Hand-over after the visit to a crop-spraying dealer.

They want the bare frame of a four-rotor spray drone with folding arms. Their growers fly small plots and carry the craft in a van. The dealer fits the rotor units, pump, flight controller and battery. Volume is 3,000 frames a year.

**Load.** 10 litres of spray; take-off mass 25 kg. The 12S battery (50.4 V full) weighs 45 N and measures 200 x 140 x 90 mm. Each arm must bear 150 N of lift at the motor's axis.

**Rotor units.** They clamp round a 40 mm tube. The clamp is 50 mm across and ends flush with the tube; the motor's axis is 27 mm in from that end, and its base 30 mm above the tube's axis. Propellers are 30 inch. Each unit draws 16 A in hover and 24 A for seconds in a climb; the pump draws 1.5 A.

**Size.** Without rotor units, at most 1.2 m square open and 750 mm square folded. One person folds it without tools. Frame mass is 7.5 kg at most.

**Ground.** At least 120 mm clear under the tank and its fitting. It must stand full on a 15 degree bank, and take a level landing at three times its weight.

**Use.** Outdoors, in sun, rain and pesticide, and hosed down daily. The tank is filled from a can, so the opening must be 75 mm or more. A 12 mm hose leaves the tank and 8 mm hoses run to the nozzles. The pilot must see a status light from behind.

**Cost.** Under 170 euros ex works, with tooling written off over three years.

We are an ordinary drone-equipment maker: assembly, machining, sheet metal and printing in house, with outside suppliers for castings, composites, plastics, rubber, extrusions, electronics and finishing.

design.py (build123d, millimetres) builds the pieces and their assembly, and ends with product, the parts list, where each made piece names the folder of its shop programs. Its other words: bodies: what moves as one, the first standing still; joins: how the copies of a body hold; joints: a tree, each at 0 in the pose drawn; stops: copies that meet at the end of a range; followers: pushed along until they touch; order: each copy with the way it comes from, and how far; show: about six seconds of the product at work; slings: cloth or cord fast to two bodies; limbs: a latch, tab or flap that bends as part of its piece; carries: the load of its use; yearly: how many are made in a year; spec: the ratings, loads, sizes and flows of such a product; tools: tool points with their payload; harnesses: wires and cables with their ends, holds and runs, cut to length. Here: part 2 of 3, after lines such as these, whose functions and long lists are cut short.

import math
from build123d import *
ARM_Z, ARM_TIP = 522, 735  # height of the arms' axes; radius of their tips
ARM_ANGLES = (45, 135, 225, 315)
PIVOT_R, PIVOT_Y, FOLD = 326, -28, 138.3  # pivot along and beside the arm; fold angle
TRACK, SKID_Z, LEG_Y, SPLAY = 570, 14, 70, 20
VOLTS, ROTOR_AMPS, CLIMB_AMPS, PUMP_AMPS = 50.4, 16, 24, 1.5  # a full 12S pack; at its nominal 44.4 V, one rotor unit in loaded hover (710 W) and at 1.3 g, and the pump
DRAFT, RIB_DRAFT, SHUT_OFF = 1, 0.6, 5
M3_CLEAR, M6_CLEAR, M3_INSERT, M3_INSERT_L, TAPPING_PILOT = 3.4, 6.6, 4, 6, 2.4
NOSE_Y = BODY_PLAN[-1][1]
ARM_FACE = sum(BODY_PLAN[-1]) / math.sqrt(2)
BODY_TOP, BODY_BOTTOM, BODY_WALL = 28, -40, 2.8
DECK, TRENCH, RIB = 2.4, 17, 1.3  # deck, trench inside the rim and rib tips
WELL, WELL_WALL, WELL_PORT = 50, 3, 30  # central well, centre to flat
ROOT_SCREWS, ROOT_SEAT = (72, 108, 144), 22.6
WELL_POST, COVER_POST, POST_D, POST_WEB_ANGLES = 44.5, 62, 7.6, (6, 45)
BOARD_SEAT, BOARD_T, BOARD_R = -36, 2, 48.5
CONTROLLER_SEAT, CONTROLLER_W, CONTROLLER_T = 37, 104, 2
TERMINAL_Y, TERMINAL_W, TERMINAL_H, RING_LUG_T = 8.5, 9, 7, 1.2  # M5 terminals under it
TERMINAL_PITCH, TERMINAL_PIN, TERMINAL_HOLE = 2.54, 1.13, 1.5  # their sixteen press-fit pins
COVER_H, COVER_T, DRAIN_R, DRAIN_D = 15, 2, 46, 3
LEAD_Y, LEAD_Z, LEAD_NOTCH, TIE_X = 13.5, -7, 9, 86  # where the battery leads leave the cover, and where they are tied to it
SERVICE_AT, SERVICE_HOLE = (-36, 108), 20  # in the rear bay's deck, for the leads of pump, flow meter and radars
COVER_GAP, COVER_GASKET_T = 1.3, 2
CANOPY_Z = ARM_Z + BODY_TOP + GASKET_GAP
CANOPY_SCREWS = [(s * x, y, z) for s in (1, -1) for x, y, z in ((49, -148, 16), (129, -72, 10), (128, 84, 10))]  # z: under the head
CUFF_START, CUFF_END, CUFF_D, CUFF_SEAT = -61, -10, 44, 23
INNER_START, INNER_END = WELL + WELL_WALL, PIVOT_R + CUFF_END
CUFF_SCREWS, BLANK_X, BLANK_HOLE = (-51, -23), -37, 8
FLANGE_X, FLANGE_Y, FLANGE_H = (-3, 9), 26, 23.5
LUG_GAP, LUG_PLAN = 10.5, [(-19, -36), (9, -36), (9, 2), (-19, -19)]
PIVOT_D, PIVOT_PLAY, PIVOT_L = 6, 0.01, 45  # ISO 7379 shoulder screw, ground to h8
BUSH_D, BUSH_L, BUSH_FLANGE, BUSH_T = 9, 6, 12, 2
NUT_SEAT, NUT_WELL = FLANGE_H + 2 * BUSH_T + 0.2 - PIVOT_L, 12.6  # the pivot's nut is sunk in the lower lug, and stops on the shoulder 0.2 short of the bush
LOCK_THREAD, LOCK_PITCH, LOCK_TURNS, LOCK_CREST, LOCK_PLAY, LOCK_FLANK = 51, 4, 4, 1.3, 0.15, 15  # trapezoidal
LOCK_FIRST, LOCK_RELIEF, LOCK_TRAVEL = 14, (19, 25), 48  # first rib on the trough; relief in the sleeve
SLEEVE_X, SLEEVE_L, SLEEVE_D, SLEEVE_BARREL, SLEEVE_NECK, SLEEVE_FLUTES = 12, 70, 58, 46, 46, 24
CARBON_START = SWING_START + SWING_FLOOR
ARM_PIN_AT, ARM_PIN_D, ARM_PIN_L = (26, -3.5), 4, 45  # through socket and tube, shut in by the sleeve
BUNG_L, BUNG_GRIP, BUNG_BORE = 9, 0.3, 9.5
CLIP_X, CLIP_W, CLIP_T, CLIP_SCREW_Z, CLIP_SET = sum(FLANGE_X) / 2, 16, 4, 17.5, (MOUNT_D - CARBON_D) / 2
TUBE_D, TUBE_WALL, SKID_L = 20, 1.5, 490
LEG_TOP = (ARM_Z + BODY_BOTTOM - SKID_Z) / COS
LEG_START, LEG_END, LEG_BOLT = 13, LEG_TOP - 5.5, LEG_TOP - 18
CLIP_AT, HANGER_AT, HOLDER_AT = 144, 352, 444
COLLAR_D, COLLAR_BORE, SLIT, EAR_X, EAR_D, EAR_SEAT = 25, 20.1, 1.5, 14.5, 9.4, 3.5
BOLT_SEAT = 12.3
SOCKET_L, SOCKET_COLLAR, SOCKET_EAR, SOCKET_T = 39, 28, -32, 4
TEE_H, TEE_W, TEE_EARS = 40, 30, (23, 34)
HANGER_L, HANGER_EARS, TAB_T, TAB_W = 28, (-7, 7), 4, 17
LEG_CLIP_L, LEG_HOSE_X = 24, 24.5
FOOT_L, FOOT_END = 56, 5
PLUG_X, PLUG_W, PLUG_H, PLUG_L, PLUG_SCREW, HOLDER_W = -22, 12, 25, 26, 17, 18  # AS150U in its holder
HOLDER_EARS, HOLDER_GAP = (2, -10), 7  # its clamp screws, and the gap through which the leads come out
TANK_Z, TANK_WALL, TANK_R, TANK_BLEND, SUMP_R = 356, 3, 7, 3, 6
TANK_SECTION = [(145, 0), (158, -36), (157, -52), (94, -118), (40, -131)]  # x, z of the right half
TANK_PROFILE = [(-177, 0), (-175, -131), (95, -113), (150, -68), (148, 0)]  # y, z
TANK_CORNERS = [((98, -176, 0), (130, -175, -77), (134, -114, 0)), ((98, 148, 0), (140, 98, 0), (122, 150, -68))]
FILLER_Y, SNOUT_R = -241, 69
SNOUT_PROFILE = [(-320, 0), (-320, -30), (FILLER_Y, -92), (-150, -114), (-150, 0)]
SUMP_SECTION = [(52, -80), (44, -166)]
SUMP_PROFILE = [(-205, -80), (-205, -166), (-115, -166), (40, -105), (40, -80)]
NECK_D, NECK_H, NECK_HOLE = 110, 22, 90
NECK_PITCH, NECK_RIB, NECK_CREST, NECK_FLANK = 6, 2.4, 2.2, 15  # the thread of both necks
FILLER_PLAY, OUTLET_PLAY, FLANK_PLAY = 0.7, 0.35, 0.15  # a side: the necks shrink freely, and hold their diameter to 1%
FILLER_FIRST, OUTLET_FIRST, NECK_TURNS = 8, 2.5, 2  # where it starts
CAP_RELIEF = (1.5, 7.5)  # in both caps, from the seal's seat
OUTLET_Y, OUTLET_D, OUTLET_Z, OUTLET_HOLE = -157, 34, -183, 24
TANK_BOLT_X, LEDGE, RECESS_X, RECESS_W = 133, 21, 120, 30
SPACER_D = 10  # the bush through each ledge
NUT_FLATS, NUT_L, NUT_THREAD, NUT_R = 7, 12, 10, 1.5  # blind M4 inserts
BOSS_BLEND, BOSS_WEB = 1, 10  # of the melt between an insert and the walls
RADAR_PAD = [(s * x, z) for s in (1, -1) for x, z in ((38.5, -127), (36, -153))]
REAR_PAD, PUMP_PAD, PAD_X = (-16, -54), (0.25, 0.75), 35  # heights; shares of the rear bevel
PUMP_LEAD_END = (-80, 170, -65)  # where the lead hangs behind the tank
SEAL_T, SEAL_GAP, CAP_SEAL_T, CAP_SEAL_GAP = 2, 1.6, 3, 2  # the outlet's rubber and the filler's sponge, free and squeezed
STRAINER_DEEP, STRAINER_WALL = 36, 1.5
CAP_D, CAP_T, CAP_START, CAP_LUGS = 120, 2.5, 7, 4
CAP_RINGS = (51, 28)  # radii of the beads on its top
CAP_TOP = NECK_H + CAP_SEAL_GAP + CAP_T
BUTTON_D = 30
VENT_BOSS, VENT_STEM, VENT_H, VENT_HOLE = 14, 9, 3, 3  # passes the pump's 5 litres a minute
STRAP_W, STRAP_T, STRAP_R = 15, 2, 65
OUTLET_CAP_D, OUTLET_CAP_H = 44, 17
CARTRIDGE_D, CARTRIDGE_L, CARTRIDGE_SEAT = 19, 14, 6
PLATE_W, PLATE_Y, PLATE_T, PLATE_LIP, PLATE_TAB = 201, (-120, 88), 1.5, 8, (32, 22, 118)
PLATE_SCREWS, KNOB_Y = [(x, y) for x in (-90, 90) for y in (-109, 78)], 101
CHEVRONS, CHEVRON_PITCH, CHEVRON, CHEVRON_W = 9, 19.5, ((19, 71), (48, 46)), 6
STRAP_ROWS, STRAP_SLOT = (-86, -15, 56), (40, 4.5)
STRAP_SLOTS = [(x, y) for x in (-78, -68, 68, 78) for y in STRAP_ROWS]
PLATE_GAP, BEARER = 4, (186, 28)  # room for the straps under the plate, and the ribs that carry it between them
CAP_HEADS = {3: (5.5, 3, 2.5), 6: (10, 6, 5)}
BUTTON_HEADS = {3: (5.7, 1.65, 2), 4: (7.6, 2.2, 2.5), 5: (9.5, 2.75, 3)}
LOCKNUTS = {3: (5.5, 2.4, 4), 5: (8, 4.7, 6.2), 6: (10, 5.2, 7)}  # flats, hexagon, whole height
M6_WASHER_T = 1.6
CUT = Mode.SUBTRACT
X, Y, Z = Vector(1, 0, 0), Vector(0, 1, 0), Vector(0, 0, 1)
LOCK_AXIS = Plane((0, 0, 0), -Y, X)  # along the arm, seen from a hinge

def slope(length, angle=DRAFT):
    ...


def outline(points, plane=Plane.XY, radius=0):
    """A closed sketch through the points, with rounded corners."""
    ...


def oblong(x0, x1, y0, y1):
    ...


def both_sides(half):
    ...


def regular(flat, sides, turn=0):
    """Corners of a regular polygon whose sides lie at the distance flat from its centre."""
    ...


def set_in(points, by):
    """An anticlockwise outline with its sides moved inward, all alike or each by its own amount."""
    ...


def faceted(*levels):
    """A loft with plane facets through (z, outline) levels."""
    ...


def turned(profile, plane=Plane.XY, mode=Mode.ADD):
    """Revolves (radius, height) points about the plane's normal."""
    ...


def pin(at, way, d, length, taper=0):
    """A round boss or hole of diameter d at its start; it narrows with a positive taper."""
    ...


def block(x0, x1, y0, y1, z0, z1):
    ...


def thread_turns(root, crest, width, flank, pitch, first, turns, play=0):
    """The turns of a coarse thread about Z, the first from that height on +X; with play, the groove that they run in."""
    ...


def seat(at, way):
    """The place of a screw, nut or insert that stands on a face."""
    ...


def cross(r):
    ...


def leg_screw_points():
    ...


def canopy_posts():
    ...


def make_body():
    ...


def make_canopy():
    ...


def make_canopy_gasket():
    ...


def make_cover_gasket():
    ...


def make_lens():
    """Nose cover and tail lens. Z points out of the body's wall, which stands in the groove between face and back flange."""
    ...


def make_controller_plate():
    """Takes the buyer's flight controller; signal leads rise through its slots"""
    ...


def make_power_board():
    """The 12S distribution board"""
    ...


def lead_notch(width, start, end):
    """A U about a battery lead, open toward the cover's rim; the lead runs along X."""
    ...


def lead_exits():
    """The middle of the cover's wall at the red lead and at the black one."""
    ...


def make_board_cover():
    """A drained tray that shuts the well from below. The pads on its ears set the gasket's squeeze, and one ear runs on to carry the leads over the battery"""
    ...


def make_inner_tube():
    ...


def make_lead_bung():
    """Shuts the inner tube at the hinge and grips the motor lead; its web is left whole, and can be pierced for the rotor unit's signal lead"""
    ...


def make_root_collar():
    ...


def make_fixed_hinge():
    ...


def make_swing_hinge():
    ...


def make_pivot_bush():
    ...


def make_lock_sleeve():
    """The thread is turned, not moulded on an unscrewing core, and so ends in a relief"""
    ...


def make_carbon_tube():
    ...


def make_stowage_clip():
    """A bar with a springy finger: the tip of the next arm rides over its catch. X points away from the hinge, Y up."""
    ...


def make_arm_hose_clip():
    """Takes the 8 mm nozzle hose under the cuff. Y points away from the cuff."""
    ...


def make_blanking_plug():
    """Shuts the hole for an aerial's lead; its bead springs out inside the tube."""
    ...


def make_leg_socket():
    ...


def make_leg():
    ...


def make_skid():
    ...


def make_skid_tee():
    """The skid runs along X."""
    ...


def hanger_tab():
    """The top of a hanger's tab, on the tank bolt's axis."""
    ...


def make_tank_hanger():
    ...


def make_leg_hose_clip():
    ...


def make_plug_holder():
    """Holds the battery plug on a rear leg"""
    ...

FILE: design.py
def make_foot():
    """Z runs from the skid's end inward."""
    r, bore, mouth = SKID_Z, TUBE_D / 2 - 0.2, FOOT_L - FOOT_END
    with BuildPart() as foot:
        turned([(0, -FOOT_END), (r, -FOOT_END), (r, 15), (r - 0.8, 16), (r - 0.8, 18), (r, 19), (r, mouth - 16), (bore + 1.6, mouth), (bore, mouth), (bore, 0), (0, 0)])
        fillet(foot.edges().filter_by(GeomType.CIRCLE).sort_by(Axis.Z)[0], 7)
    return foot.part


# ---------------------------------------------------------------- Tank
def tank_hull(wall):
    """The tank's main room: its section, cut to the side profile, with the four corners taken off."""
    with BuildPart() as hull:
        extrude(outline(set_in(both_sides(TANK_SECTION[::-1]), wall), Plane.XZ), 200, both=True)
        extrude(outline(set_in(TANK_PROFILE, wall), Plane.YZ), 200, both=True, mode=Mode.INTERSECT)
        for corner in TANK_CORNERS:
            for s in (1, -1):
                a, b, c = (Vector(s * x, y, z) for x, y, z in corner)
                split(bisect_by=Plane(a, z_dir=(b - a).cross(c - a) * s).offset(-wall), keep=Keep.BOTTOM)
    return hull.part


def creases(part):
    """The edges at which two faces meet at an angle."""
    normals = {}
    for face in part.faces():
        for edge in face.edges():
            normals.setdefault(edge, []).append(face.normal_at(edge @ 0.5))
    return [edge for edge, pair in normals.items() if pair[0].get_angle(pair[-1]) > 5]


def tank_snout(wall):
    """What reaches forward under the filler."""
    with BuildPart() as snout:
        with BuildSketch(Plane.XY.offset(NECK_H)):
            with Locations((0, FILLER_Y / 2)):
                SlotCenterToCenter(-FILLER_Y, 2 * (SNOUT_R - wall), rotation=90)
        extrude(amount=OUTLET_Z)
        with BuildSketch(Plane.YZ) as side:
            Polygon(*set_in(SNOUT_PROFILE, wall), align=None)
            fillet(side.vertices().sort_by(Axis.X)[2], 57 - wall)
        extrude(amount=2 * SNOUT_R, both=True, mode=Mode.INTERSECT)
    return snout.part


def tank_core():
    """Hull and snout, blended into each other, one corner radius under the skin."""
    hull, snout = tank_hull(TANK_R), tank_snout(TANK_R)
    with BuildPart() as core:
        add([hull, snout])
        fillet([e for e in creases(core.part) if e.center().Z < -2 * TANK_R and max(part.distance_to(e @ 0.5) for part in (hull, snout)) < 0.01], TANK_R + TANK_BLEND)
    return core.solid()


def tank_sump(wall):
    with BuildPart() as sump:
        extrude(outline(set_in(both_sides(SUMP_SECTION[::-1]), wall), Plane.XZ), 220, both=True)
        extrude(outline(set_in(SUMP_PROFILE, wall), Plane.YZ), 70, both=True, mode=Mode.INTERSECT)
        fillet(sump.edges(), SUMP_R - wall)
    return sump.part


def bearers(wall):
    """Two ribs across the tank's top, between the rows of strap slots."""
    length, width = BEARER
    with BuildPart() as rib:
        with BuildSketch(Plane.XY.offset(-wall - 1)):
            SlotCenterToCenter(length - width, width + 2 - 2 * slope(wall, 22.5))
        extrude(amount=PLATE_GAP + 1, taper=45)
        fillet(rib.edges().group_by(Axis.Z)[-1], SUMP_R - wall)
    return [Pos(0, (a + b) / 2) * rib.part for a, b in zip(STRAP_ROWS, STRAP_ROWS[1:])]


def tank_form(wall):
    """The tank's outside, or with a wall the room in it."""
    body, sump = tank_core().offset_3d(None, TANK_R - wall), tank_sump(wall)
    with BuildPart() as form:
        add([body, sump])
        fillet(creases(form.part), 1 + wall)
        # A recess for each hanger, under the ledge that its bolt holds
        recess = block(RECESS_X - wall, 200, -RECESS_W / 2 - wall, RECESS_W / 2 + wall, -200, wall - LEDGE)
        add([Rot(0, 0, a) * Pos(0, y) * recess.fillet(3 + wall, recess.edges()) for a in (0, 180) for y in (LEG_Y, -LEG_Y)], mode=CUT)
        fillet(creases(form.part), SUMP_R - wall)
        for at, way, d in (((0, FILLER_Y, NECK_H - wall), -Z, NECK_D), ((0, OUTLET_Y, OUTLET_Z + wall), Z, OUTLET_D)):
            add(pin(at, way, d - 2 * wall, 30))
        if wall:
            fillet(sorted(creases(form.part), key=lambda e: e.center().Z)[1:3], wall)
            fillet(creases(form.part), 1.4)
        add(bearers(wall))
    return form.part


def neck_thread(d, first, turns, play=0):
    return thread_turns(d / 2, d / 2 + NECK_RIB, NECK_CREST, NECK_FLANK, NECK_PITCH, first, turns, play)


def tank_skin():
    with BuildPart() as skin:
        add(tank_form(0))
        for d, y, first in ((NECK_D, FILLER_Y, FILLER_FIRST), (OUTLET_D, OUTLET_Y, OUTLET_Z + OUTLET_FIRST)):
            for turn in neck_thread(d, first, NECK_TURNS):
                add(Pos(0, y) * turn)
    return skin.part


def tank_nuts():
    """Place and outward way of each M4 insert: battery plate, front radar pad, rear radar pad, pump pad."""
    low, knee, high = (Vector(0, *p) for p in TANK_PROFILE[2:])
    nuts = [(Vector(x, y, PLATE_GAP), Z) for x, y in PLATE_SCREWS + [(0, KNOB_Y)]]
    nuts += [(Vector(x, SUMP_PROFILE[0][0], z), -Y) for x, z in RADAR_PAD]
    for a, b, shares in ((knee, high, [1 - z / knee.Z for z in REAR_PAD]), (low, knee, PUMP_PAD)):
        nuts += [(a + (b - a) * share + X * x, (b - a).cross(X).normalized()) for share in shares for x in (PAD_X, -PAD_X)]
    return nuts


def spacer_places():
    return [Pos(x, y) for x in (TANK_BOLT_X, -TANK_BOLT_X) for y in (LEG_Y, -LEG_Y)]


def tank_core_pins():
    """The mould's pins for the inserts' blind pockets and the bushes' holes."""
    nut, spacer = tank_nut_form(), pin((0, 0, 0), -Z, SPACER_D, LEDGE)
    return [seat(at, way) * nut for at, way in tank_nuts()] + [place * spacer for place in spacer_places()]


def insert_boss(proud):
    """The melt over an insert that stands so far out of the wall."""
    r, foot = NUT_FLATS / 2 + TANK_WALL + 0.2, -proud - TANK_WALL
    with BuildPart() as boss:
        turned([(0, foot + 1), (r + BOSS_BLEND + 1, foot + 1), (r, foot - BOSS_BLEND), (r, -NUT_L - TANK_WALL), (0, -NUT_L - TANK_WALL)])
        fillet(boss.edges().sort_by(Axis.Z)[0], NUT_R + TANK_WALL)
    return boss.part


def radar_webs():
    """Where the melt bridges from the front radar's inserts to the sump's sides."""
    (x0, z0), (x1, z1) = SUMP_SECTION
    with BuildPart() as web:
        for x, flare in ((0, 0), (BOSS_WEB / 2, 0), (BOSS_WEB / 2 + 2, 2)):
            with BuildSketch(Plane.YZ.offset(x)):
                RectangleRounded(2 * (NUT_L + TANK_WALL - 1.2 + flare), BOSS_WEB + 2 * flare, NUT_R + TANK_WALL + flare)
        loft(ruled=True)
    lean = Rot(0, math.degrees(math.atan((x0 - x1) / (z0 - z1))), 0)
    return [Pos(x, SUMP_PROFILE[0][0], z) * Rot(0, 0, 0 if x > 0 else 180) * lean * web.part for x, z in RADAR_PAD]


def make_tank():
    """The melt covers each core pin with the full wall, so that only the two necks are opened.
    The rotational mould holds no inserts: they are pressed hot into its pockets afterwards"""
    outside, inside, pins, webs = tank_skin(), tank_form(TANK_WALL), tank_core_pins(), radar_webs()
    bosses = [seat(at, way) * insert_boss(max(at.Z, 0)) for at, way in tank_nuts()]
    r = SPACER_D / 2 + TANK_WALL
    upper = [(0, 1 - TANK_WALL), (r + BOSS_BLEND + 1, 1 - TANK_WALL), (r, -TANK_WALL - BOSS_BLEND)]
    with BuildPart() as pillar:
        turned(upper + [(x, -LEDGE - z) for x, z in upper[::-1]])
    with BuildPart() as room:
        add(inside)
        add(bosses + [place * pillar.part for place in spacer_places()], mode=CUT)
        add(webs, mode=CUT)
    with BuildPart() as tank:
        add(outside)
        add(room.part, mode=CUT)
        add([pin((0, FILLER_Y, NECK_H), -Z, NECK_HOLE, 5), pin((0, OUTLET_Y, OUTLET_Z), Z, OUTLET_HOLE, 5)], mode=CUT)
        add(pins, mode=CUT)
    return tank.part


def cap_bore(d, play, ceiling, way):
    """What is bored out of a cap, from the pocket of its seal toward its mouth: the thread's run-out, a chamfer, then its core.
    A thread from an unscrewing core would need no run-out"""
    core, relief = d / 2 + play, d / 2 + play + NECK_RIB + FLANK_PLAY
    start, end = CAP_RELIEF
    turned([(0, start), (relief, start), (relief, end), (core, end + relief - core), (core, NECK_H), (0, NECK_H)], Plane(Z * ceiling, X, way), CUT)


def filler_cap_blank():
    r, bore, ceiling = CAP_D / 2, NECK_D / 2 + FILLER_PLAY - 0.2, CAP_TOP - CAP_T
    beads = [(ring + x, CAP_TOP + z) for ring in CAP_RINGS for x, z in ((2, 0), (1, 0.9), (-1, 0.9), (-2, 0))]
    rib = faceted((CAP_TOP - 0.5, oblong(34, r - 2, -1.5, 1.5)), (CAP_TOP + 3.3, oblong(r - 6, r - 2, -1.2, 1.2)))
    with BuildPart() as cap:
        with PolarLocations(0, CAP_LUGS, 180 / CAP_LUGS):
            add([pin((r - 1.5, 0, CAP_START), Z, 7, CAP_TOP + 3.5 - CAP_START, 2), rib])
        turned([(0, CAP_START), (r + 0.3, CAP_START), (r, CAP_TOP - 1.5), (r - 1.5, CAP_TOP), *beads,
                (VENT_BOSS / 2, CAP_TOP), (VENT_BOSS / 2 - 0.1, CAP_TOP + VENT_H), (0, CAP_TOP + VENT_H)])
        turned([(0, CAP_START), (bore + 1, CAP_START), (bore + 0.1, CAP_START + 0.9), (bore - 0.1, ceiling),
                (VENT_STEM / 2 - 0.06, ceiling), (VENT_STEM / 2, CAP_TOP + VENT_H), (0, CAP_TOP + VENT_H)], mode=CUT)
    return cap.part


def make_filler_cap():
    with BuildPart() as cap:
        add(filler_cap_blank())
        cap_bore(NECK_D, FILLER_PLAY, CAP_TOP - CAP_T, -Z)
        for turn in neck_thread(NECK_D, FILLER_FIRST - NECK_PITCH, NECK_TURNS + 1, FILLER_PLAY):
            add(turn, mode=CUT)
    return cap.part


def make_vent_button():
    """Keeps the tether's eye on the cap, and lets air in through the valve in its stem."""
    r, stem, barb = BUTTON_D / 2, VENT_STEM / 2 + 0.02, -VENT_H - CAP_T - 0.2
    with BuildPart() as button:
        turned([(VENT_HOLE / 2, 2.6), (r - 1.2, 2.4), (r - 0.1, 1.5), (r, 0), (stem, 0), (stem - 0.06, barb), (stem + 0.3, barb), (stem + 0.25, barb - 0.6), (stem - 0.5, barb - 2.2),
                (2.52, barb - 2.2), (2.43, 0), (VENT_HOLE / 2, 0)])
    return button.part


def strap_path():
    """The tether's underside, as (y, z) from its eye over the cap's rim to the neck ring."""
    return [(-9, CAP_TOP + 0.4), (-18, CAP_TOP + 0.4), (-42, CAP_TOP + 4), (5 - STRAP_R, CAP_TOP + 4), (1.5 - STRAP_R, CAP_TOP + 2.5), (-STRAP_R, CAP_TOP - 1), (-1.2 - STRAP_R, CAP_START - 1)]


def make_tether():
    under = strap_path()
    over = [(y, z + STRAP_T) for y, z in under[:3]] + [(y - STRAP_T * math.sin(math.radians(a)), z + STRAP_T * math.cos(math.radians(a))) for (y, z), a in zip(under[3:], (10, 45, 80, 90))]
    with BuildPart() as tether:
        turned(oblong(NECK_D / 2 - 1.2, CAP_D / 2 + 0.5, 0, CAP_START - 1))
        turned(oblong(VENT_BOSS / 2 + 0.3, 12, under[0][1], under[0][1] + STRAP_T))
        extrude(outline(under + [(1 - CAP_D / 2, CAP_START - 1), (1 - CAP_D / 2, 0), (-STRAP_R, 0)] + over[::-1], Plane.YZ), STRAP_W / 2, both=True)
    return tether.part


def make_strainer():
    """A basket that hangs in the filler neck"""
    r, deep, wall = NECK_HOLE / 2 - 0.5, STRAINER_DEEP, STRAINER_WALL
    with BuildPart() as strainer:
        turned([(0, -deep), (r - 6, -deep), (r, 0), (r + 4, 0), (r + 4, wall), (r - wall + 0.2, wall), (r - 6 - wall + 0.2, wall - deep), (0, wall - deep)])
        with BuildSketch(Plane.XY.offset(-deep)):
            with GridLocations(17, 4, 3, 12):
                Rectangle(14, 1.4)
        extrude(amount=wall, mode=CUT)
    return strainer.part


def make_ring(bore, outside, thickness):
    with BuildPart() as ring:
        with BuildSketch():
            Circle(outside / 2)
            Circle(bore / 2, mode=CUT)
        extrude(amount=thickness)
    return ring.part


def make_cap_seal():
    return make_ring(NECK_HOLE + 9, NECK_D + 3, CAP_SEAL_T)


def make_outlet_seal():
    return make_ring(OUTLET_HOLE + 1, OUTLET_D + 0.9, SEAL_T)


def outlet_cap_blank():
    """Z = 0 is the seal's seat; the boss in the middle takes a 12 mm push-in cartridge."""
    r, bore, boss, high = OUTLET_CAP_D / 2, OUTLET_D / 2 + OUTLET_PLAY - 0.2, CARTRIDGE_D / 2, OUTLET_CAP_H
    with BuildPart() as cap:
        turned([(boss, -CARTRIDGE_SEAT), (boss + 2.1, -CARTRIDGE_SEAT), (boss + 2.3, -CAP_T), (r - 1.2, -CAP_T), (r - 0.3, 1 - CAP_T), (r, high),
                (bore + 0.8, high), (bore + 0.1, high - 0.7), (bore - 0.1, 0), (boss, 0)])
        with PolarLocations(r - 0.6, 12):
            add(pin((0, 0, high), -Z, 3.4, high, DRAFT))
    return cap.part


def make_outlet_cap():
    with BuildPart() as cap:
        add(outlet_cap_blank())
        cap_bore(OUTLET_D, OUTLET_PLAY, 0, Z)
        for turn in neck_thread(OUTLET_D, SEAL_GAP + OUTLET_FIRST, NECK_TURNS + 1, OUTLET_PLAY):
            add(turn, mode=CUT)
    return cap.part


def plate_openings():
    with BuildSketch() as openings:
        (x0, y0), (x1, y1) = CHEVRON
        for s in (1, -1):
            with Locations(*[(0, -k * CHEVRON_PITCH) for k in range(CHEVRONS)]):
                SlotCenterPoint((s * (x0 + x1) / 2, (y0 + y1) / 2), (s * x1, y1), CHEVRON_W)
        with Locations(*STRAP_SLOTS):
            SlotOverall(*STRAP_SLOT, rotation=90)
        with Locations(*PLATE_SCREWS, (0, KNOB_Y)):
            Circle(2.5)
    return openings.sketch


def plate_blank(lip):
    """The plate's flat part, with its three lips laid out by the given length."""
    x, front, rear = PLATE_W / 2 - 2 * PLATE_T, PLATE_Y[0] + 2 * PLATE_T, PLATE_Y[1]
    corner = [(x - 4, front - lip), (x - 4, front + 2), (x - 2, front + 4), (x + lip, front + 4)]
    return both_sides(corner + [(x + lip, rear), (PLATE_TAB[0], rear), PLATE_TAB[1:]])


def make_battery_plate():
    x, front = PLATE_W / 2 - 2 * PLATE_T, PLATE_Y[0] + 2 * PLATE_T
    with BuildSketch() as lip:
        with Locations((0, 2 * PLATE_T)):
            Circle(2 * PLATE_T)
            Circle(PLATE_T, mode=CUT)
        Rectangle(2 * PLATE_T, 2 * PLATE_T, align=Align.MIN, mode=Mode.INTERSECT)
        Polygon(*oblong(PLATE_T, 2 * PLATE_T, 2 * PLATE_T, PLATE_LIP), align=None)
    with BuildPart() as plate:
        extrude(Plane((x, PLATE_Y[1], 0), X, -Y) * lip.sketch, PLATE_Y[1] - front - 4)
        mirror(about=Plane.YZ)
        extrude(Plane((x - 4, front, 0), -Y, -X) * lip.sketch, 2 * (x - 4))
        extrude(outline(plate_blank(0)), PLATE_T)
        extrude(plate_openings(), PLATE_T, dir=Z, mode=CUT)
    return plate.part


# ---------------------------------------------------------------- Bought parts
def make_screw(d, length, button=False):
    across, high, key = (BUTTON_HEADS if button else CAP_HEADS)[d]
    r = across / 2
    head = [(r, 0.15 * high), (0.9 * r, 0.4 * high), (0.7 * r, 0.75 * high), (0.45 * r, high)] if button else [(r, 0.9 * high), (0.9 * r, high)]
    with BuildPart() as screw:
        turned([(0, -length), (0.38 * d, -length), (d / 2, 0.12 * d - length), (d / 2, 0), (r, 0), *head, (0, high)])
        extrude(outline(regular(key / 2, 6), Plane.XY.offset(high)), -0.55 * high, mode=CUT)
    return screw.part


def make_tapping_screw():
    with BuildPart() as screw:
        turned([(0, -9.5), (0.3, -9.5), (1.45, -7.2), (1.45, 0), (2.75, 0), (2.75, 1.4), (1.8, 2.4), (0, 2.4)])
        with PolarLocations(0, 2, angular_range=180):
            add(block(-1.4, 1.4, -0.35, 0.35, 1.1, 2.4), mode=CUT)
    return screw.part


def make_locknut(d):
    flats, hexagon, high = LOCKNUTS[d]
    with BuildPart() as nut:
        extrude(outline(regular(flats / 2, 6, 30)), hexagon)
        turned([(0, hexagon), (0.47 * flats, hexagon), (0.4 * flats, high), (0, high)])
        Hole(d / 2)
    return nut.part


def make_insert():
    """Drawn at the size of its hole, without the knurl that melts into the wall"""
    with BuildPart() as insert:
        turned(oblong(1.5, M3_INSERT / 2, -M3_INSERT_L, 0))
    return insert.part


def tank_nut_form():
    """An insert's outside, and so the pin that cores its pocket. The hexagon keeps it from turning."""
    with BuildPart() as nut:
        extrude(outline(regular(NUT_FLATS / 2, 6, 30), radius=NUT_R + 0.1), -NUT_L)
        fillet(nut.edges().group_by(Axis.Z)[0], NUT_R)
    return nut.part


def make_tank_nut():
    """Drawn at the size of its pocket, without the three 0.4 barbs that melt into the wall"""
    with BuildPart() as nut:
        add(tank_nut_form())
        Hole(2, NUT_THREAD)
    return nut.part


def make_tank_spacer():
    """Takes the bolt's preload past the plastic. Drawn at the size of its hole, without its knurl"""
    with BuildPart() as spacer:
        turned(oblong(M6_CLEAR / 2, SPACER_D / 2, -LEDGE, 0))
    return spacer.part


def make_thumb_screw():
    with BuildPart() as screw:
        turned([(0, -8), (2, -8), (2, 0), (10, 0), (10, 8), (9, 9), (0, 9)])
        with PolarLocations(10.6, 16):
            Hole(1.3)
    return screw.part


def make_grommet():
    wall = COVER_T / 2
    with BuildPart() as grommet:
        add([lead_notch(LEAD_NOTCH, -wall, wall), lead_notch(LEAD_NOTCH + 2.4, wall, wall + 1.5), lead_notch(LEAD_NOTCH + 2.4, -wall - 1.5, -wall)])
        add(pin(-X * LEAD_NOTCH, X, 6, 2 * LEAD_NOTCH), mode=CUT)
    return grommet.part


def make_service_grommet():
    """Its membrane is pierced for each lead; the hole of the pump's is drawn."""
    r, deck = SERVICE_HOLE / 2, DECK / 2
    half = [(2.6, 1), (r - 3, 0.5), (r - 2, deck + 1.8), (r + 2, deck + 1.8), (r + 3, deck), (r, deck)]
    with BuildPart() as grommet:
        turned(half + [(x, -z) for x, z in half[::-1]])
    return grommet.part


def make_terminal():
    with BuildPart() as terminal:
        Box(TERMINAL_W, TERMINAL_W, TERMINAL_H, align=(Align.CENTER, Align.CENTER, Align.MIN))
        with Locations(Z * TERMINAL_H):
            Hole(2.5, TERMINAL_H - 1)
        with GridLocations(TERMINAL_PITCH, TERMINAL_PITCH, 4, 4):
            Box(TERMINAL_PIN, TERMINAL_PIN, BOARD_T + 0.5, align=(Align.CENTER, Align.CENTER, Align.MAX))
    return terminal.part


def make_pivot_bolt():
    r, end = (PIVOT_D - PIVOT_PLAY) / 2, -PIVOT_L - 9.5
    with BuildPart() as bolt:
        turned([(0, end), (1.9, end), (2.5, end + 0.6), (2.5, -PIVOT_L), (r, -PIVOT_L), (r, 0), (5, 0), (5, 4), (4.5, 4.5), (0, 4.5)])
        extrude(outline(regular(1.5, 6), Plane.XY.offset(4.5)), -2.5, mode=CUT)
    return bolt.part


def make_arm_pin():
    """Drawn as it sits, sprung to the size of its hole"""
    r, end = ARM_PIN_D / 2, ARM_PIN_L / 2
    with BuildPart() as spring_pin:
        turned([(r - 0.75, -end), (r - 0.2, -end), (r, 1 - end), (r, end - 1), (r - 0.2, end), (r - 0.75, end)])
    return spring_pin.part


def make_battery_plug():
    """AS150U with a panel flange; its mouth is toward +Z, and its four unused signal pins are left off"""
    with BuildPart() as plug:
        extrude(outline(oblong(-PLUG_H / 2, PLUG_H / 2, -PLUG_W / 2, PLUG_W / 2), Plane.XY.offset(12), 3), -12 - PLUG_L)
        with BuildSketch():
            SlotCenterToCenter(2 * PLUG_SCREW - 4, PLUG_W + 2)
            with GridLocations(2 * PLUG_SCREW, 0, 2, 1):
                Circle(M3_CLEAR / 2, mode=CUT)
        extrude(amount=2)
        add([pin((x, 0, 12), -Z, 7, 14) for x in (-6.5, 6.5)], mode=CUT)
    return plug.part


def make_cartridge():
    """Its barb catches behind the cap's floor; collet and O-rings are not drawn"""
    r = CARTRIDGE_D / 2
    with BuildPart() as cartridge:
        turned([(6, -4), (r, -4), (r, -2.5), (7.5, -2.5), (7.5, -1), (r + 1, -1), (r + 1, 0), (r, 0), (r, CARTRIDGE_SEAT + 0.2),
                (r + 0.4, CARTRIDGE_SEAT + 0.2), (r - 0.6, CARTRIDGE_L - 4), (5, CARTRIDGE_L - 4), (5, CARTRIDGE_L - 5), (6, CARTRIDGE_L - 5)])
    return cartridge.part


def make_vent_valve():
    with BuildPart() as valve:
        turned([(1.5, 0), (2.6, 0), (2.6, -5), (0.5, -10), (0, -10), (0, -9), (1.5, -5)])
    return valve.part


# ---------------------------------------------------------------- Places
BODY, TANK = Pos(0, 0, ARM_Z), Pos(0, 0, TANK_Z)
ARMS = [BODY * Rot(0, 0, a) for a in ARM_ANGLES]
HINGES = [arm * Pos(PIVOT_R, 0, 0) for arm in ARMS]
REAR_HINGES = HINGES[:2]
PIVOTS = [hinge * Pos(0, PIVOT_Y, 0) for hinge in HINGES]
CLIPS = [hinge * Plane((CLIP_X, FLANGE_Y, 0), Y, X).location for hinge in HINGES]
SKIDS = [Rot(0, 0, a) * Pos(TRACK / 2, 0, SKID_Z) * Rot(0, -SPLAY, 0) for a in (0, 180)]
LEGS = [skid * Pos(0, y, 0) for skid in SKIDS for y in (LEG_Y, -LEG_Y)]
SOCKETS = [leg * Pos(0, 0, LEG_TOP) for leg in LEGS]
HANGERS = [leg * Pos(0, 0, HANGER_AT) for leg in LEGS]
LEG_CLIPS = [leg * Pos(0, 0, CLIP_AT) * Rot(0, 0, turn) for leg, turn in zip(LEGS, (90, 90, -90, -90))]
TEES = [leg * Rot(0, 0, turn) for leg, turn in zip(LEGS, (90, -90, 90, -90))]
HOLDER = LEGS[0] * Pos(0, 0, HOLDER_AT)
PLUG = HOLDER * Plane((PLUG_X, HOLDER_W / 2, 0), Z, Y).location
EARS = [place * Pos(side * EAR_X, 0, z) for places, side, heights in
        ((SOCKETS, -1, [SOCKET_EAR]), ([HOLDER], 1, HOLDER_EARS), (TEES, -1, TEE_EARS), (LEG_CLIPS, 1, [0]), (HANGERS, 1, HANGER_EARS)) for place in places for z in heights]
CROSS_BOLTS = [leg * seat((0, 0, LEG_BOLT), Y) for leg in LEGS] + [leg * seat((0, 0, 0), X) for leg in LEGS]
LENSES = [BODY * Rot(0, 0, a) * Plane((0, -NOSE_Y, BODY_TOP), X, -Y).location for a in (0, 180)]
COVER = BODY * Pos(0, 0, BODY_BOTTOM)
LEAD_EXITS = [COVER * place for place in lead_exits()]
TERMINALS = [BODY * Plane((0, s * TERMINAL_Y, BOARD_SEAT - BOARD_T), X, -Z).location for s in (1, -1)]
SERVICE = BODY * Pos(*SERVICE_AT)
FILLER = TANK * Pos(0, FILLER_Y, 0)
OUTLET = TANK * Pos(0, OUTLET_Y, OUTLET_Z - SEAL_GAP)
INSERT_PLACES = ([BODY * Pos(p) for p in canopy_posts()] + [BODY * Pos(x, y, CONTROLLER_SEAT) for x, y in cross(WELL_POST)]
                 + [BODY * seat((x, y, BODY_BOTTOM), -Z) for x, y in leg_screw_points()])
CLIP_INSERT_PLACES = [clip * seat((0, s * CLIP_SCREW_Z, 0), X) for clip in CLIPS for s in (1, -1)]
ROOT_SCREW_PLACES = [arm * seat((r, 0, s * ROOT_SEAT), Z * s) for arm in ARMS for r in ROOT_SCREWS for s in (1, -1)]
CUFF_SCREW_PLACES = [hinge * seat(X * x + way * CUFF_SEAT, way) for hinge in HINGES for x in CUFF_SCREWS for way in (Z, Y, -Y, -Z) if (x, way) != (CUFF_SCREWS[1], -Z) or hinge not in REAR_HINGES]
PINCH_SCREW_PLACES = [ear * seat(Y * EAR_SEAT, Y) for ear in EARS]
PINCH_NUT_PLACES = [ear * Plane(-Y * EAR_SEAT, Z, -Y).location for ear in EARS]
CROSS_NUT_PLACES = [bolt * seat(-Z * BOLT_SEAT, -Z) for bolt in CROSS_BOLTS]
TANK_NUT_PLACES = [TANK * seat(at, way) for at, way in tank_nuts()]

if __name__ == "__main__":
    lens, inner_tube, root_collar, fixed_hinge, swing_hinge = make_lens(), make_inner_tube(), make_root_collar(), make_fixed_hinge(), make_swing_hinge()
    bush, sleeve, carbon_tube, stowage_clip, arm_hose_clip = make_pivot_bush(), make_lock_sleeve(), make_carbon_tube(), make_stowage_clip(), make_arm_hose_clip()
    leg_socket, leg_tube, skid_tube, tee, hanger, leg_hose_clip, foot = make_leg_socket(), make_leg(), make_skid(), make_skid_tee(), make_tank_hanger(), make_leg_hose_clip(), make_foot()
    blanking_plug, grommet, insert, tank_nut, tapping_screw = make_blanking_plug(), make_grommet(), make_insert(), make_tank_nut(), make_tapping_screw()
    m3x8, m3x10, m3x12_button, m4x8, m5x6 = (make_screw(d, length, button=True) for d, length in ((3, 8), (3, 10), (3, 12), (4, 8), (5, 6)))
    m3x12, m3x30, m6x40 = make_screw(3, 12), make_screw(3, 30), make_screw(6, 40)
    m3_nut, m5_nut, m6_nut = make_locknut(3), make_locknut(5), make_locknut(6)
    lead_bung, terminal, pivot_bolt, arm_pin = make_lead_bung(), make_terminal(), make_pivot_bolt(), make_arm_pin()
    wave_washer = make_ring(6.4, 12, 0.5)  # drawn flat; its wave fills the gap under the knuckle
    m6_washer, tank_spacer = make_ring(6.4, 12, M6_WASHER_T), make_tank_spacer()
    assembly = Compound(children=[
        BODY * make_body(),  # Body-1
        Pos(0, 0, CANOPY_Z) * make_canopy(),  # Canopy-1
        BODY * Pos(0, 0, BODY_TOP) * make_canopy_gasket(),  # Canopy gasket-1
        LENSES[0] * lens,  # Nose cover-1
        LENSES[1] * lens,  # Tail lens-1
        *[place * insert for place in INSERT_PLACES],  # Body insert
        *[Pos(0, 0, CANOPY_Z) * Pos(p) * m3x8 for p in CANOPY_SCREWS],  # Canopy screw
        BODY * Pos(0, 0, CONTROLLER_SEAT) * make_controller_plate(),  # Controller plate-1
        *[BODY * Pos(x, y, CONTROLLER_SEAT + CONTROLLER_T) * m3x8 for x, y in cross(WELL_POST)],  # Controller screw
        BODY * Pos(0, 0, BOARD_SEAT - BOARD_T) * make_power_board(),  # Power board-1
        *[BODY * seat((x, y, BOARD_SEAT - BOARD_T), -Z) * tapping_screw for x, y in cross(WELL_POST)],  # Board screw
        *[place * terminal for place in TERMINALS],  # Board terminal
        *[place * Pos(0, 0, TERMINAL_H + RING_LUG_T) * m5x6 for place in TERMINALS],  # Terminal screw
        COVER * Pos(0, 0, -COVER_GASKET_T) * make_cover_gasket(),  # Cover gasket-1
        COVER * make_board_cover(),  # Board cover-1
        *[COVER * seat((x, y, -COVER_GAP - COVER_T), -Z) * tapping_screw for x, y in cross(COVER_POST)],  # Cover screw
        *[place * grommet for place in LEAD_EXITS],  # Grommet
        SERVICE * make_service_grommet(),  # Service grommet-1
        HOLDER * make_plug_holder(),  # Plug holder-1
        PLUG * make_battery_plug(),  # Battery plug-1
        *[PLUG * Pos(x, 0, 2) * tapping_screw for x in (PLUG_SCREW, -PLUG_SCREW)],  # Plug screw
        *[arm * inner_tube for arm in ARMS],  # Inner tube
        *[place * m3x10 for place in ROOT_SCREW_PLACES],  # Root screw
        *[arm * Plane.YZ.offset(ARM_FACE).location * root_collar for arm in ARMS],  # Root collar
        *[hinge * fixed_hinge for hinge in HINGES],  # Fixed hinge

        *[arm * Plane.YZ.offset(INNER_END).location * lead_bung for arm in ARMS],  # Lead bung
        *[place * m3x10 for place in CUFF_SCREW_PLACES],  # Cuff screw
        *[hinge * Pos(BLANK_X, 0, CUFF_SEAT) * blanking_plug for hinge in HINGES],  # Blanking plug
        *[hinge * Plane((CUFF_SCREWS[1], 0, -CUFF_SEAT), -Y, X).location * arm_hose_clip for hinge in REAR_HINGES],  # Arm hose clip
        *[hinge * seat((CUFF_SCREWS[1], 0, -CUFF_SEAT - 2), -Z) * m3x12_button for hinge in REAR_HINGES],  # Hose clip screw
        *[clip * stowage_clip for clip in CLIPS],  # Stowage clip
        *[place * insert for place in CLIP_INSERT_PLACES],  # Clip insert
        *[place * Pos(0, 0, CLIP_T) * m3x10 for place in CLIP_INSERT_PLACES],  # Clip screw
        *[pivot * seat(Z * z, Z * z) * bush for pivot in PIVOTS for z in (FLANGE_H, NUT_SEAT)],  # Pivot bush
        *[pivot * Pos(0, 0, FLANGE_H + BUSH_T) * pivot_bolt for pivot in PIVOTS],  # Pivot bolt
        *[pivot * seat(Z * (FLANGE_H + BUSH_T - PIVOT_L), -Z) * m5_nut for pivot in PIVOTS],  # Pivot nut
        *[pivot * Pos(0, 0, -LUG_GAP) * wave_washer for pivot in PIVOTS],  # Wave washer
        *[hinge * swing_hinge for hinge in HINGES],  # Swing hinge
        *[hinge * Plane.YZ.offset(CARBON_START).location * carbon_tube for hinge in HINGES],  # Carbon tube
        *[hinge * Pos(*ARM_PIN_AT) * arm_pin for hinge in HINGES],  # Arm pin
        *[hinge * LOCK_AXIS.offset(SLEEVE_X).location * sleeve for hinge in HINGES],  # Lock sleeve
        *[place * leg_socket for place in SOCKETS],  # Leg socket
        *[BODY * seat((x, y, BODY_BOTTOM - SOCKET_T), -Z) * m3x10 for x, y in leg_screw_points()],  # Socket screw
        *[leg * leg_tube for leg in LEGS],  # Leg
        *[place * tee for place in TEES],  # Skid tee
        *[skid * skid_tube for skid in SKIDS],  # Skid
        *[skid * seat(way * SKID_L / 2, -way) * foot for skid in SKIDS for way in (Y, -Y)],  # Foot
        *[place * hanger for place in HANGERS],  # Tank hanger
        *[place * leg_hose_clip for place in LEG_CLIPS],  # Leg hose clip
        *[place * m3x12 for place in PINCH_SCREW_PLACES],  # Pinch screw
        *[place * m3_nut for place in PINCH_NUT_PLACES],  # Pinch nut
        *[place * Pos(0, 0, BOLT_SEAT) * m3x30 for place in CROSS_BOLTS],  # Cross bolt
        *[place * m3_nut for place in CROSS_NUT_PLACES],  # Cross nut
        TANK * make_tank(),  # Tank-1
        *[place * tank_nut for place in TANK_NUT_PLACES],  # Tank insert
        *[TANK * place * tank_spacer for place in spacer_places()],  # Tank bush
        *[place * hanger_tab() * Pos(0, 0, z) * m6_washer for z in (-TAB_T - M6_WASHER_T, LEDGE) for place in HANGERS],  # Tank washer
        *[place * hanger_tab() * seat(-Z * (TAB_T + M6_WASHER_T), -Z) * m6x40 for place in HANGERS],  # Tank bolt
        *[place * hanger_tab() * Pos(0, 0, LEDGE + M6_WASHER_T) * m6_nut for place in HANGERS],  # Tank nut
        FILLER * Pos(0, 0, NECK_H) * make_strainer(),  # Strainer-1
        FILLER * Pos(0, 0, NECK_H + CAP_SEAL_GAP - CAP_SEAL_T) * make_cap_seal(),  # Cap seal-1
        FILLER * make_filler_cap(),  # Filler cap-1
        FILLER * make_tether(),  # Tether-1
        FILLER * Pos(0, 0, CAP_TOP + VENT_H) * make_vent_button(),  # Vent button-1
        FILLER * Pos(0, 0, CAP_TOP + VENT_H) * make_vent_valve(),  # Vent valve-1
        OUTLET * make_outlet_cap(),  # Outlet cap-1
        OUTLET * make_outlet_seal(),  # Outlet seal-1
        OUTLET * Pos(0, 0, -CARTRIDGE_SEAT) * make_cartridge(),  # Hose cartridge-1
        TANK * Pos(0, 0, PLATE_GAP) * make_battery_plate(),  # Battery plate-1
        *[TANK * Pos(x, y, PLATE_GAP + PLATE_T) * m4x8 for x, y in PLATE_SCREWS],  # Plate screw
        TANK * Pos(0, KNOB_Y, PLATE_GAP + PLATE_T) * make_thumb_screw(),  # Thumb screw-1
    ])


# ---------------------------------------------------------------- Product
FOUR = (1, 2, 3, 4)
LOCK_OFF, CAP_OFF = 360 * LOCK_TRAVEL / LOCK_PITCH, 360 * (NECK_TURNS + 1)
NYLON, BLACK, ANODISED, RUBBER = "PA6-GF30", "#262627 plastic", "#202022 anodised", "black rubber"
SPONGE = "foam"  # closed-cell EPDM sponge
MADE = {
    "Body": (NYLON, BLACK), "Canopy": ("ASA", "#2a6df0 plastic"), "Canopy gasket": (SPONGE, RUBBER), "Cover gasket": (SPONGE, RUBBER),
    "Nose cover": ("ASA", "#55565a plastic"), "Tail lens": ("PC", "clear"), "Controller plate": ("ABS", BLACK),
    "Power board": ("FR4", BLACK), "Board cover": ("PA6-GF30 V0", BLACK), "Plug holder": (NYLON, BLACK),
    "Inner tube": ("aluminium 6082-T6", ANODISED), "Root collar": ("rubber EPDM", RUBBER), "Fixed hinge": (NYLON, BLACK),
    "Blanking plug": ("rubber EPDM", RUBBER), "Arm hose clip": ("PA6", BLACK), "Stowage clip": ("PA6", BLACK),
    "Pivot bush": ("brass C360", "brass"), "Swing hinge": (NYLON, BLACK), "Lock sleeve": (NYLON, BLACK),
    "Leg socket": (NYLON, BLACK), "Leg": ("aluminium 6061-T6", ANODISED), "Skid tee": (NYLON, BLACK),
    "Skid": ("aluminium 6061-T6", ANODISED), "Foot": ("rubber EPDM", RUBBER), "Tank hanger": (NYLON, BLACK),
    "Leg hose clip": ("PA6", BLACK), "Tank": ("HDPE", "white plastic"), "Strainer": ("PP", "white plastic"),
    "Cap seal": (SPONGE, RUBBER), "Filler cap": ("PP", "#4d423f plastic"), "Tether": ("rubber EPDM", RUBBER),
    "Vent button": ("PP", "#4d423f plastic"), "Outlet cap": ("PP", BLACK), "Outlet seal": ("rubber EPDM", RUBBER),
    "Battery plate": ("aluminium 5052-H32", "#6a6a6c anodised"), "Lead bung": ("rubber EPDM", RUBBER),
}
# Screws that go into tapped aluminium, inserts and terminals are ordered with a nylon locking patch, which is not drawn
STANDARD = {
    "INSERT M3x6": ("Body insert", "Clip insert"), "TAPPING 2.9x9.5": ("Board screw", "Cover screw", "Plug screw"),
    "ISO7380 M3x8": ("Canopy screw", "Controller screw"), "ISO7380 M3x10": ("Root screw", "Cuff screw", "Clip screw", "Socket screw"), "ISO7380 M3x12": ("Hose clip screw",),
    "ISO4762 M3x12": ("Pinch screw",), "ISO4762 M3x30": ("Cross bolt",), "ISO10511 M3": ("Pinch nut", "Cross nut"), "ISO7380 M4x8": ("Plate screw",),
    "ISO7380 M5x6": ("Terminal screw",), "ISO7040 M5": ("Pivot nut",),
    "ISO4762 M6x40": ("Tank bolt",), "ISO7089 M6": ("Tank washer",), "ISO7040 M6": ("Tank nut",),
}


def thread(male, d, pitch, start, end):
    return {"male": male, "d": d, "pitch": pitch, "from": list(start), "to": list(end)}


def point(place, x=0, y=0, z=0):
    return [round(v, 3) for v in (place * Pos(x, y, z)).position]


def heading(place, way):
    return [round(v, 6) for v in (place * Pos(way)).position - place.position]


def copies(name, count, first=1):
    return [f"{name}-{first + k}" for k in range(count)]


def put(names, way, travel=30, place=Location()):
    return {"put": [names] if isinstance(names, str) else names, "from": heading(place, way), "travel": travel}


def drive_in(name, places, travel=20, first=1):
    """One step for all screws, nuts or inserts that go in the same way."""
    ways = {}
    for copy, place in zip(copies(name, len(places), first), places):
        ways.setdefault(tuple(heading(place, Z)), []).append(copy)
    return [put(names, Vector(way), travel) for way, names in ways.items()]


def pinch(start, end):
    return drive_in("Pinch nut", PINCH_NUT_PLACES[start:end], 12, start + 1) + drive_in("Pinch screw", PINCH_SCREW_PLACES[start:end], 20, start + 1)


def hang(first):
    """Two hangers of one side, bolted to the tank."""
    return [put(copies("Tank hanger", 2, first), -Z, LEG_TOP, LEGS[first]), put(copies("Tank washer", 2, first), -Z, 20),
            put(copies("Tank bolt", 2, first), -Z, 45), put(copies("Tank washer", 2, first + 4), Z, 20), put(copies("Tank nut", 2, first), Z, 20)]


def pieces():
    listed = {name: {"folder": name.lower().replace(" ", "_"), "material": material, "finish": finish} for name, (material, finish) in MADE.items()}
    listed |= {name: {"bought": size} | ({} if "INSERT" in size else {"material": "stainless steel 304", "finish": "stainless steel"}) for size, names in STANDARD.items() for name in names}
    return listed | {
        "Carbon tube": {"bought": "roll-wrapped 3K twill carbon fibre tube 40 x 37, cut to length and cross drilled", "material": "carbon fibre", "finish": "#2f2f33 plastic", "grams": 112},
        "Grommet": {"bought": "U-shaped slide-in cable grommet 6 x 9 x 2", "material": "rubber EPDM", "finish": RUBBER, "grams": 0.5},
        "Service grommet": {"bought": "split membrane grommet for a 20 mm hole", "material": "rubber EPDM", "finish": RUBBER, "grams": 2},
        "Board terminal": {"bought": "press-fit power terminal M5, 9 x 9, 16 pins, 180 A", "material": "brass", "finish": "tin", "grams": 4.3, "threads": [thread(False, 5, 0.8, Z * TERMINAL_H, Z)]},
        "Pivot bolt": {"bought": "shoulder screw ISO 7379, 6 h8 x 45, M5", "material": "stainless steel 304", "finish": "stainless steel", "grams": 14, "threads": [thread(True, 5, 0.8, Z * -PIVOT_L, Z * (-PIVOT_L - 9.5))]},
        "Arm pin": {"bought": "coiled spring pin ISO 8750, 4 x 45", "material": "stainless spring steel 301", "finish": "stainless steel", "grams": 2.7},
        "Battery plug": {"bought": "AS150U anti-spark battery connector with panel flange, 500 V 70 A", "material": "PA6", "finish": BLACK, "grams": 26},
        "Tank insert": {"bought": "barbed hexagon insert for plastics, M4 x 12", "material": "stainless steel 316", "finish": "stainless steel", "grams": 2.7, "threads": [thread(False, 4, 0.7, Z * 0, Z * -NUT_THREAD)]},
        "Tank bush": {"bought": "knurled compression limiter for M6, 10 x 21", "material": "stainless steel 316", "finish": "stainless steel", "grams": 7.4},
        "Thumb screw": {"bought": "knurled thumb screw M4x8 with 20 mm head", "material": "stainless steel 304", "finish": BLACK, "grams": 5, "threads": [thread(True, 4, 0.7, Z * 0, Z * -8)]},
        "Wave washer": {"bought": "single-wave spring washer 6.4 x 12 x 0.3, free height 1.0, 40 N at 0.6", "material": "stainless spring steel 301", "finish": "stainless steel", "grams": 0.1},
        "Vent valve": {"bought": "duckbill vent valve 5 mm", "material": "silicone", "finish": RUBBER, "grams": 0.2},
        "Hose cartridge": {"bought": "push-in cartridge fitting for 12 mm hose, with O-ring", "material": "acetal (POM)", "finish": BLACK, "grams": 4},
    }


def joins():
    # "glue" is epoxy on the carbon tubes, and the adhesive backing of the two gaskets
    listed = [[c, "Body-1", "press"] for c in copies("Body insert", len(INSERT_PLACES))]
    listed += [[c, "Tank-1", "press"] for c in copies("Tank insert", len(TANK_NUT_PLACES)) + copies("Tank bush", 4)]
    for k in FOUR:
        skid = f"Skid-{(k + 1) // 2}"
        listed += [[c, f"Fixed hinge-{k}", "press"] for c in (*copies("Pivot bush", 2, 2 * k - 1), *copies("Clip insert", 2, 2 * k - 1), f"Blanking plug-{k}")]
        listed += [[f"{name}-{k}", f"Leg-{k}", "clamp"] for name in ("Leg socket", "Tank hanger", "Leg hose clip", "Skid tee")]
        listed += [[f"Carbon tube-{k}", f"Swing hinge-{k}", "glue"], [f"Root collar-{k}", f"Inner tube-{k}", "press"], [f"Foot-{k}", skid, "press"]]
        listed += [[f"Arm pin-{k}", f"Swing hinge-{k}", "press"], [f"Lead bung-{k}", f"Inner tube-{k}", "press"]]
    listed += [[c, "Power board-1", "press"] for c in copies("Board terminal", 2)]
    return listed + [["Canopy gasket-1", "Body-1", "glue"], ["Cover gasket-1", "Body-1", "glue"], ["Plug holder-1", "Leg-1", "clamp"],
                     ["Vent button-1", "Filler cap-1", "snap"], ["Vent valve-1", "Vent button-1", "press"],
                     ["Hose cartridge-1", "Outlet cap-1", "snap"], ["Cap seal-1", "Filler cap-1", "press"], ["Outlet seal-1", "Outlet cap-1", "press"],
                     ["Tether-1", "Tank-1", "press"], ["Strainer-1", "Tank-1", "rests"]]


def joints():
    # The washer only damps the swing: the sleeve holds an arm open, and its neighbour's catch holds it folded
    # A sleeve leaves its thread after four and a half turns, and is slid the rest of the way by hand
    listed = []
    for k, hinge, pivot in zip(FOUR, HINGES, PIVOTS):
        listed += [{"name": f"fold {k}", "type": "hinge", "on": "frame", "moves": f"arm {k}", "at": point(pivot), "axis": [0, 0, -1], "range": [0, FOLD],
                    "after": {f"lock {k}": LOCK_OFF}, "holds_by": [f"Wave washer-{k}", f"Swing hinge-{k}"]},
                   {"name": f"lock {k}", "type": "screw", "on": f"arm {k}", "moves": f"sleeve {k}", "at": point(hinge, SLEEVE_X), "axis": heading(hinge, X), "pitch": LOCK_PITCH,
                    "range": [0, LOCK_OFF], "comes_out": True}]
    return listed + [{"name": name, "type": "screw", "on": "frame", "moves": f"{name} cap", "at": point(place), "axis": list(way), "pitch": NECK_PITCH, "range": [0, CAP_OFF], "comes_out": True}
                     for name, place, way in (("filler", FILLER, Z), ("outlet", OUTLET, -Z))]


def order():
    steps = [put("Body-1", Z), *drive_in("Body insert", INSERT_PLACES), put("Service grommet-1", Z, 40),
             {"group": "board", "steps": [put("Power board-1", Z), put(copies("Board terminal", 2), -Z)]}, put("@board", -Z), put(copies("Board screw", 4), -Z), put("Cover gasket-1", -Z)]
    for k, arm in zip(FOUR, ARMS):
        steps += [put(f"Inner tube-{k}", X, 120, arm), put(f"Root collar-{k}", X, 170, arm), put(f"Fixed hinge-{k}", X, 70, arm), put(f"Lead bung-{k}", X, 80, arm)]
    steps += [*drive_in("Root screw", ROOT_SCREW_PLACES, 35), *drive_in("Cuff screw", CUFF_SCREW_PLACES), put(copies("Blanking plug", 4), Z),
              put(copies("Arm hose clip", 2), -Z), put(copies("Hose clip screw", 2), -Z), *drive_in("Clip insert", CLIP_INSERT_PLACES),
              put(copies("Pivot bush", 8)[::2], Z), put(copies("Pivot bush", 8)[1::2], -Z)]
    for k, arm in zip(FOUR, ARMS):
        steps += [put(f"Wave washer-{k}", -Y, 30, arm), {"group": f"arm {k}", "steps": [put(f"Swing hinge-{k}", Z), put(f"Carbon tube-{k}", X, 70, arm), put(f"Arm pin-{k}", Z, 50)]},
                  put(f"@arm {k}", -Y, 70, arm), put(f"Pivot bolt-{k}", Z, 70), put(f"Pivot nut-{k}", -Z), put(f"Stowage clip-{k}", Y, 30, arm),
                  {"put": [f"Lock sleeve-{k}"], "path": [heading(arm, X * LOCK_TRAVEL), heading(arm, X * (ARM_TIP - PIVOT_R))], "lead": LOCK_PITCH, "at": point(arm)}]
    steps += [*drive_in("Clip screw", CLIP_INSERT_PLACES), put(copies("Leg socket", 4), -Z), put(copies("Socket screw", 16), -Z)]
    steps += [put(f"Leg-{k}", -Z, 40, leg) for k, leg in zip(FOUR, LEGS)]
    steps += [*drive_in("Cross bolt", CROSS_BOLTS[:4], 35), *drive_in("Cross nut", CROSS_NUT_PLACES[:4]), *pinch(0, 4),
              put("Plug holder-1", -Z, LEG_TOP, LEGS[0]), *pinch(4, 6), put("Battery plug-1", Y), put(copies("Plug screw", 2), Y),
              put(copies("Terminal screw", 2), -Z), put(copies("Grommet", 2), -Z), put("Board cover-1", -Z), put(copies("Cover screw", 4), -Z)]
    tank = [put("Tank-1", Z), *drive_in("Tank insert", TANK_NUT_PLACES), put(copies("Tank bush", 4), Z), put("Battery plate-1", Z), put([*copies("Plate screw", 4), "Thumb screw-1"], Z),
            {"group": "outlet", "steps": [put("Outlet cap-1", Z), put("Hose cartridge-1", -Z), put("Outlet seal-1", Z)]}, put("@outlet", -Z) | {"lead": NECK_PITCH, "at": point(OUTLET)}, put("Strainer-1", Z, 50),
            # The tether is bent to slip its eye over the cap's boss, and its ring is stretched over the neck's thread
            {"group": "cap", "steps": [put("Filler cap-1", Z), put("Cap seal-1", -Z), put("Tether-1", -Y, 130), put("Vent button-1", Z), put("Vent valve-1", -Z)]},
            put("@cap", Z) | {"lead": NECK_PITCH, "at": point(FILLER)}, *hang(1)]
    # The tank slides up the right legs on its hangers; the left hangers follow it
    steps += [{"group": "tank", "steps": tank}, put("@tank", -Z, LEG_TOP, LEGS[0]), *hang(3)]
    for k, leg in zip(FOUR, LEGS):
        steps += [put(f"Leg hose clip-{k}", -Z, CLIP_AT + LEG_CLIP_L, leg), put(f"Skid tee-{k}", -Z, TEE_H, leg)]
    return steps + [put(copies("Skid", 2), -Y, SKID_L), put(["Foot-1", "Foot-4"], Y, FOOT_L), put(["Foot-2", "Foot-3"], -Y, FOOT_L),
                    *drive_in("Cross bolt", CROSS_BOLTS[4:], 35, 5), *drive_in("Cross nut", CROSS_NUT_PLACES[4:], first=5), *pinch(6, len(EARS)),
                    put("Controller plate-1", Z), put(copies("Controller screw", 4), Z), put(["Nose cover-1", "Tail lens-1"], Z),
                    put("Canopy gasket-1", Z), put("Canopy-1", Z), put(copies("Canopy screw", 6), Z)]


# Supply: one 12S rail, 44.4 V nominal and 50.4 V full, from the buyer's battery on the AS150U plug. Pulling the plug isolates the craft.
# Hover at 25 kg takes 2.9 kW: 58 A from a full pack, 66 A at 44.4 V, and half that power with the tank empty. Plug and leads bear the 98 A of 1.3 g for the seconds that it lasts.
# ROTOR_THRUST is the load for which each arm is built; the flight controller keeps the four rotors together under the plug's peak of 140 A.
# Plug -> two AWG8 leads, soldered to it on the bench -> ring lugs on J1 and J8 of the power board. J2 to J5 (XT90) -> AWG12 pairs -> the four motor seats.
# J6 (XT60) -> AWG18 pair -> the pump. J7 waits for the flight controller's power module. Each of these two has a 5 A blade fuse.
# The "open" ends are capped with heat shrink until the buyer joins them to the rotor units and the pump
def harnesses():
    listed = []
    for k, net, colour, s, length in ((1, "VBAT", "red", 1, 80), (2, "GND", "black", -1, 108)):
        listed.append({"name": f"Battery lead {colour}", "after": "Plug screw-1",
                       "ends": {"board": {"on": f"Board terminal-{k}", "by": "ring M5", "at": point(TERMINALS[k - 1], z=TERMINAL_H), "out": [1, 0, 0], "row": [0, 0, -1]},
                                "plug": {"on": "Battery plug-1", "by": "solder", "at": point(PLUG, s * 6.5, 0, -PLUG_L), "out": heading(PLUG, -Z)}},
                       "holds": {"grommet": {"by": f"Grommet-{k}", "at": point(LEAD_EXITS[k - 1]), "along": [1, 0, 0], "after": "Board cover-1"},
                                 "tie": {"tie": "Board cover-1", "at": point(COVER, TIE_X, s * LEAD_Y, LEAD_Z), "along": [1, 0, 0], "after": "Cover screw-1"}},
                       "runs": [["board", 41, "grommet", 35, "tie", length, "plug"]],
                       "wires": [[net, "board.1", "plug.1", f"AWG8 silicone {colour}", 4 * ROTOR_AMPS + 2]]})
    for k, arm, hinge in zip(FOUR, ARMS, HINGES):
        # The bung holds the lead in the middle of the hinge; the slack for the fold lies in the carbon tube
        listed.append({"name": f"Motor lead {k}", "after": "Clip screw-8",
                       "ends": {"board": {"board": "Power board-1", "ref": f"J{k + 1}"},
                                "seat": {"by": "open", "body": f"arm {k}", "at": point(arm, ARM_TIP - 50), "out": heading(arm, -X)}},
                       "holds": {"bung": {"by": f"Lead bung-{k}", "at": point(arm, INNER_END - BUNG_L / 2), "along": heading(arm, X)}},
                       "runs": [{"via": ["board", 310, point(arm, WELL, 0, 9), point(arm, ARM_FACE), "bung", 425, point(hinge, ARM_PIN_AT[0], -12), "seat"], "cover": "braid"}],
                       "wires": [["GND", "board.1", "seat.1", "AWG12 silicone black", ROTOR_AMPS], ["VBAT", "board.2", "seat.2", "AWG12 silicone red", ROTOR_AMPS]]})
    leg, behind = LEGS[3], -TUBE_D / 2 - 3
    return listed + [{"name": "Pump lead", "after": "Cover screw-1",
                      "ends": {"board": {"board": "Power board-1", "ref": "J6"}, "pump": {"by": "open", "at": point(TANK, *PUMP_LEAD_END), "out": [0, 0, 1]}},
                      "holds": {"grommet": {"by": "Service grommet-1", "at": point(SERVICE), "along": [0, 0, -1]},
                                "tie": {"tie": "Leg-4", "at": point(leg, 0, behind, HOLDER_AT), "along": heading(leg, -Z)}},
                      "runs": [{"via": ["board", 155, point(BODY, -20, WELL, BODY_TOP + 4), "grommet", 150, point(COVER, -TIE_X, SERVICE_AT[1] - 5, LEAD_Z), "tie", 200, "pump"], "cover": "braid"}],
                      "wires": [["GND", "board.1", "pump.1", "AWG18 silicone black", PUMP_AMPS], ["PUMP", "board.2", "pump.2", "AWG18 silicone red", PUMP_AMPS]]}]
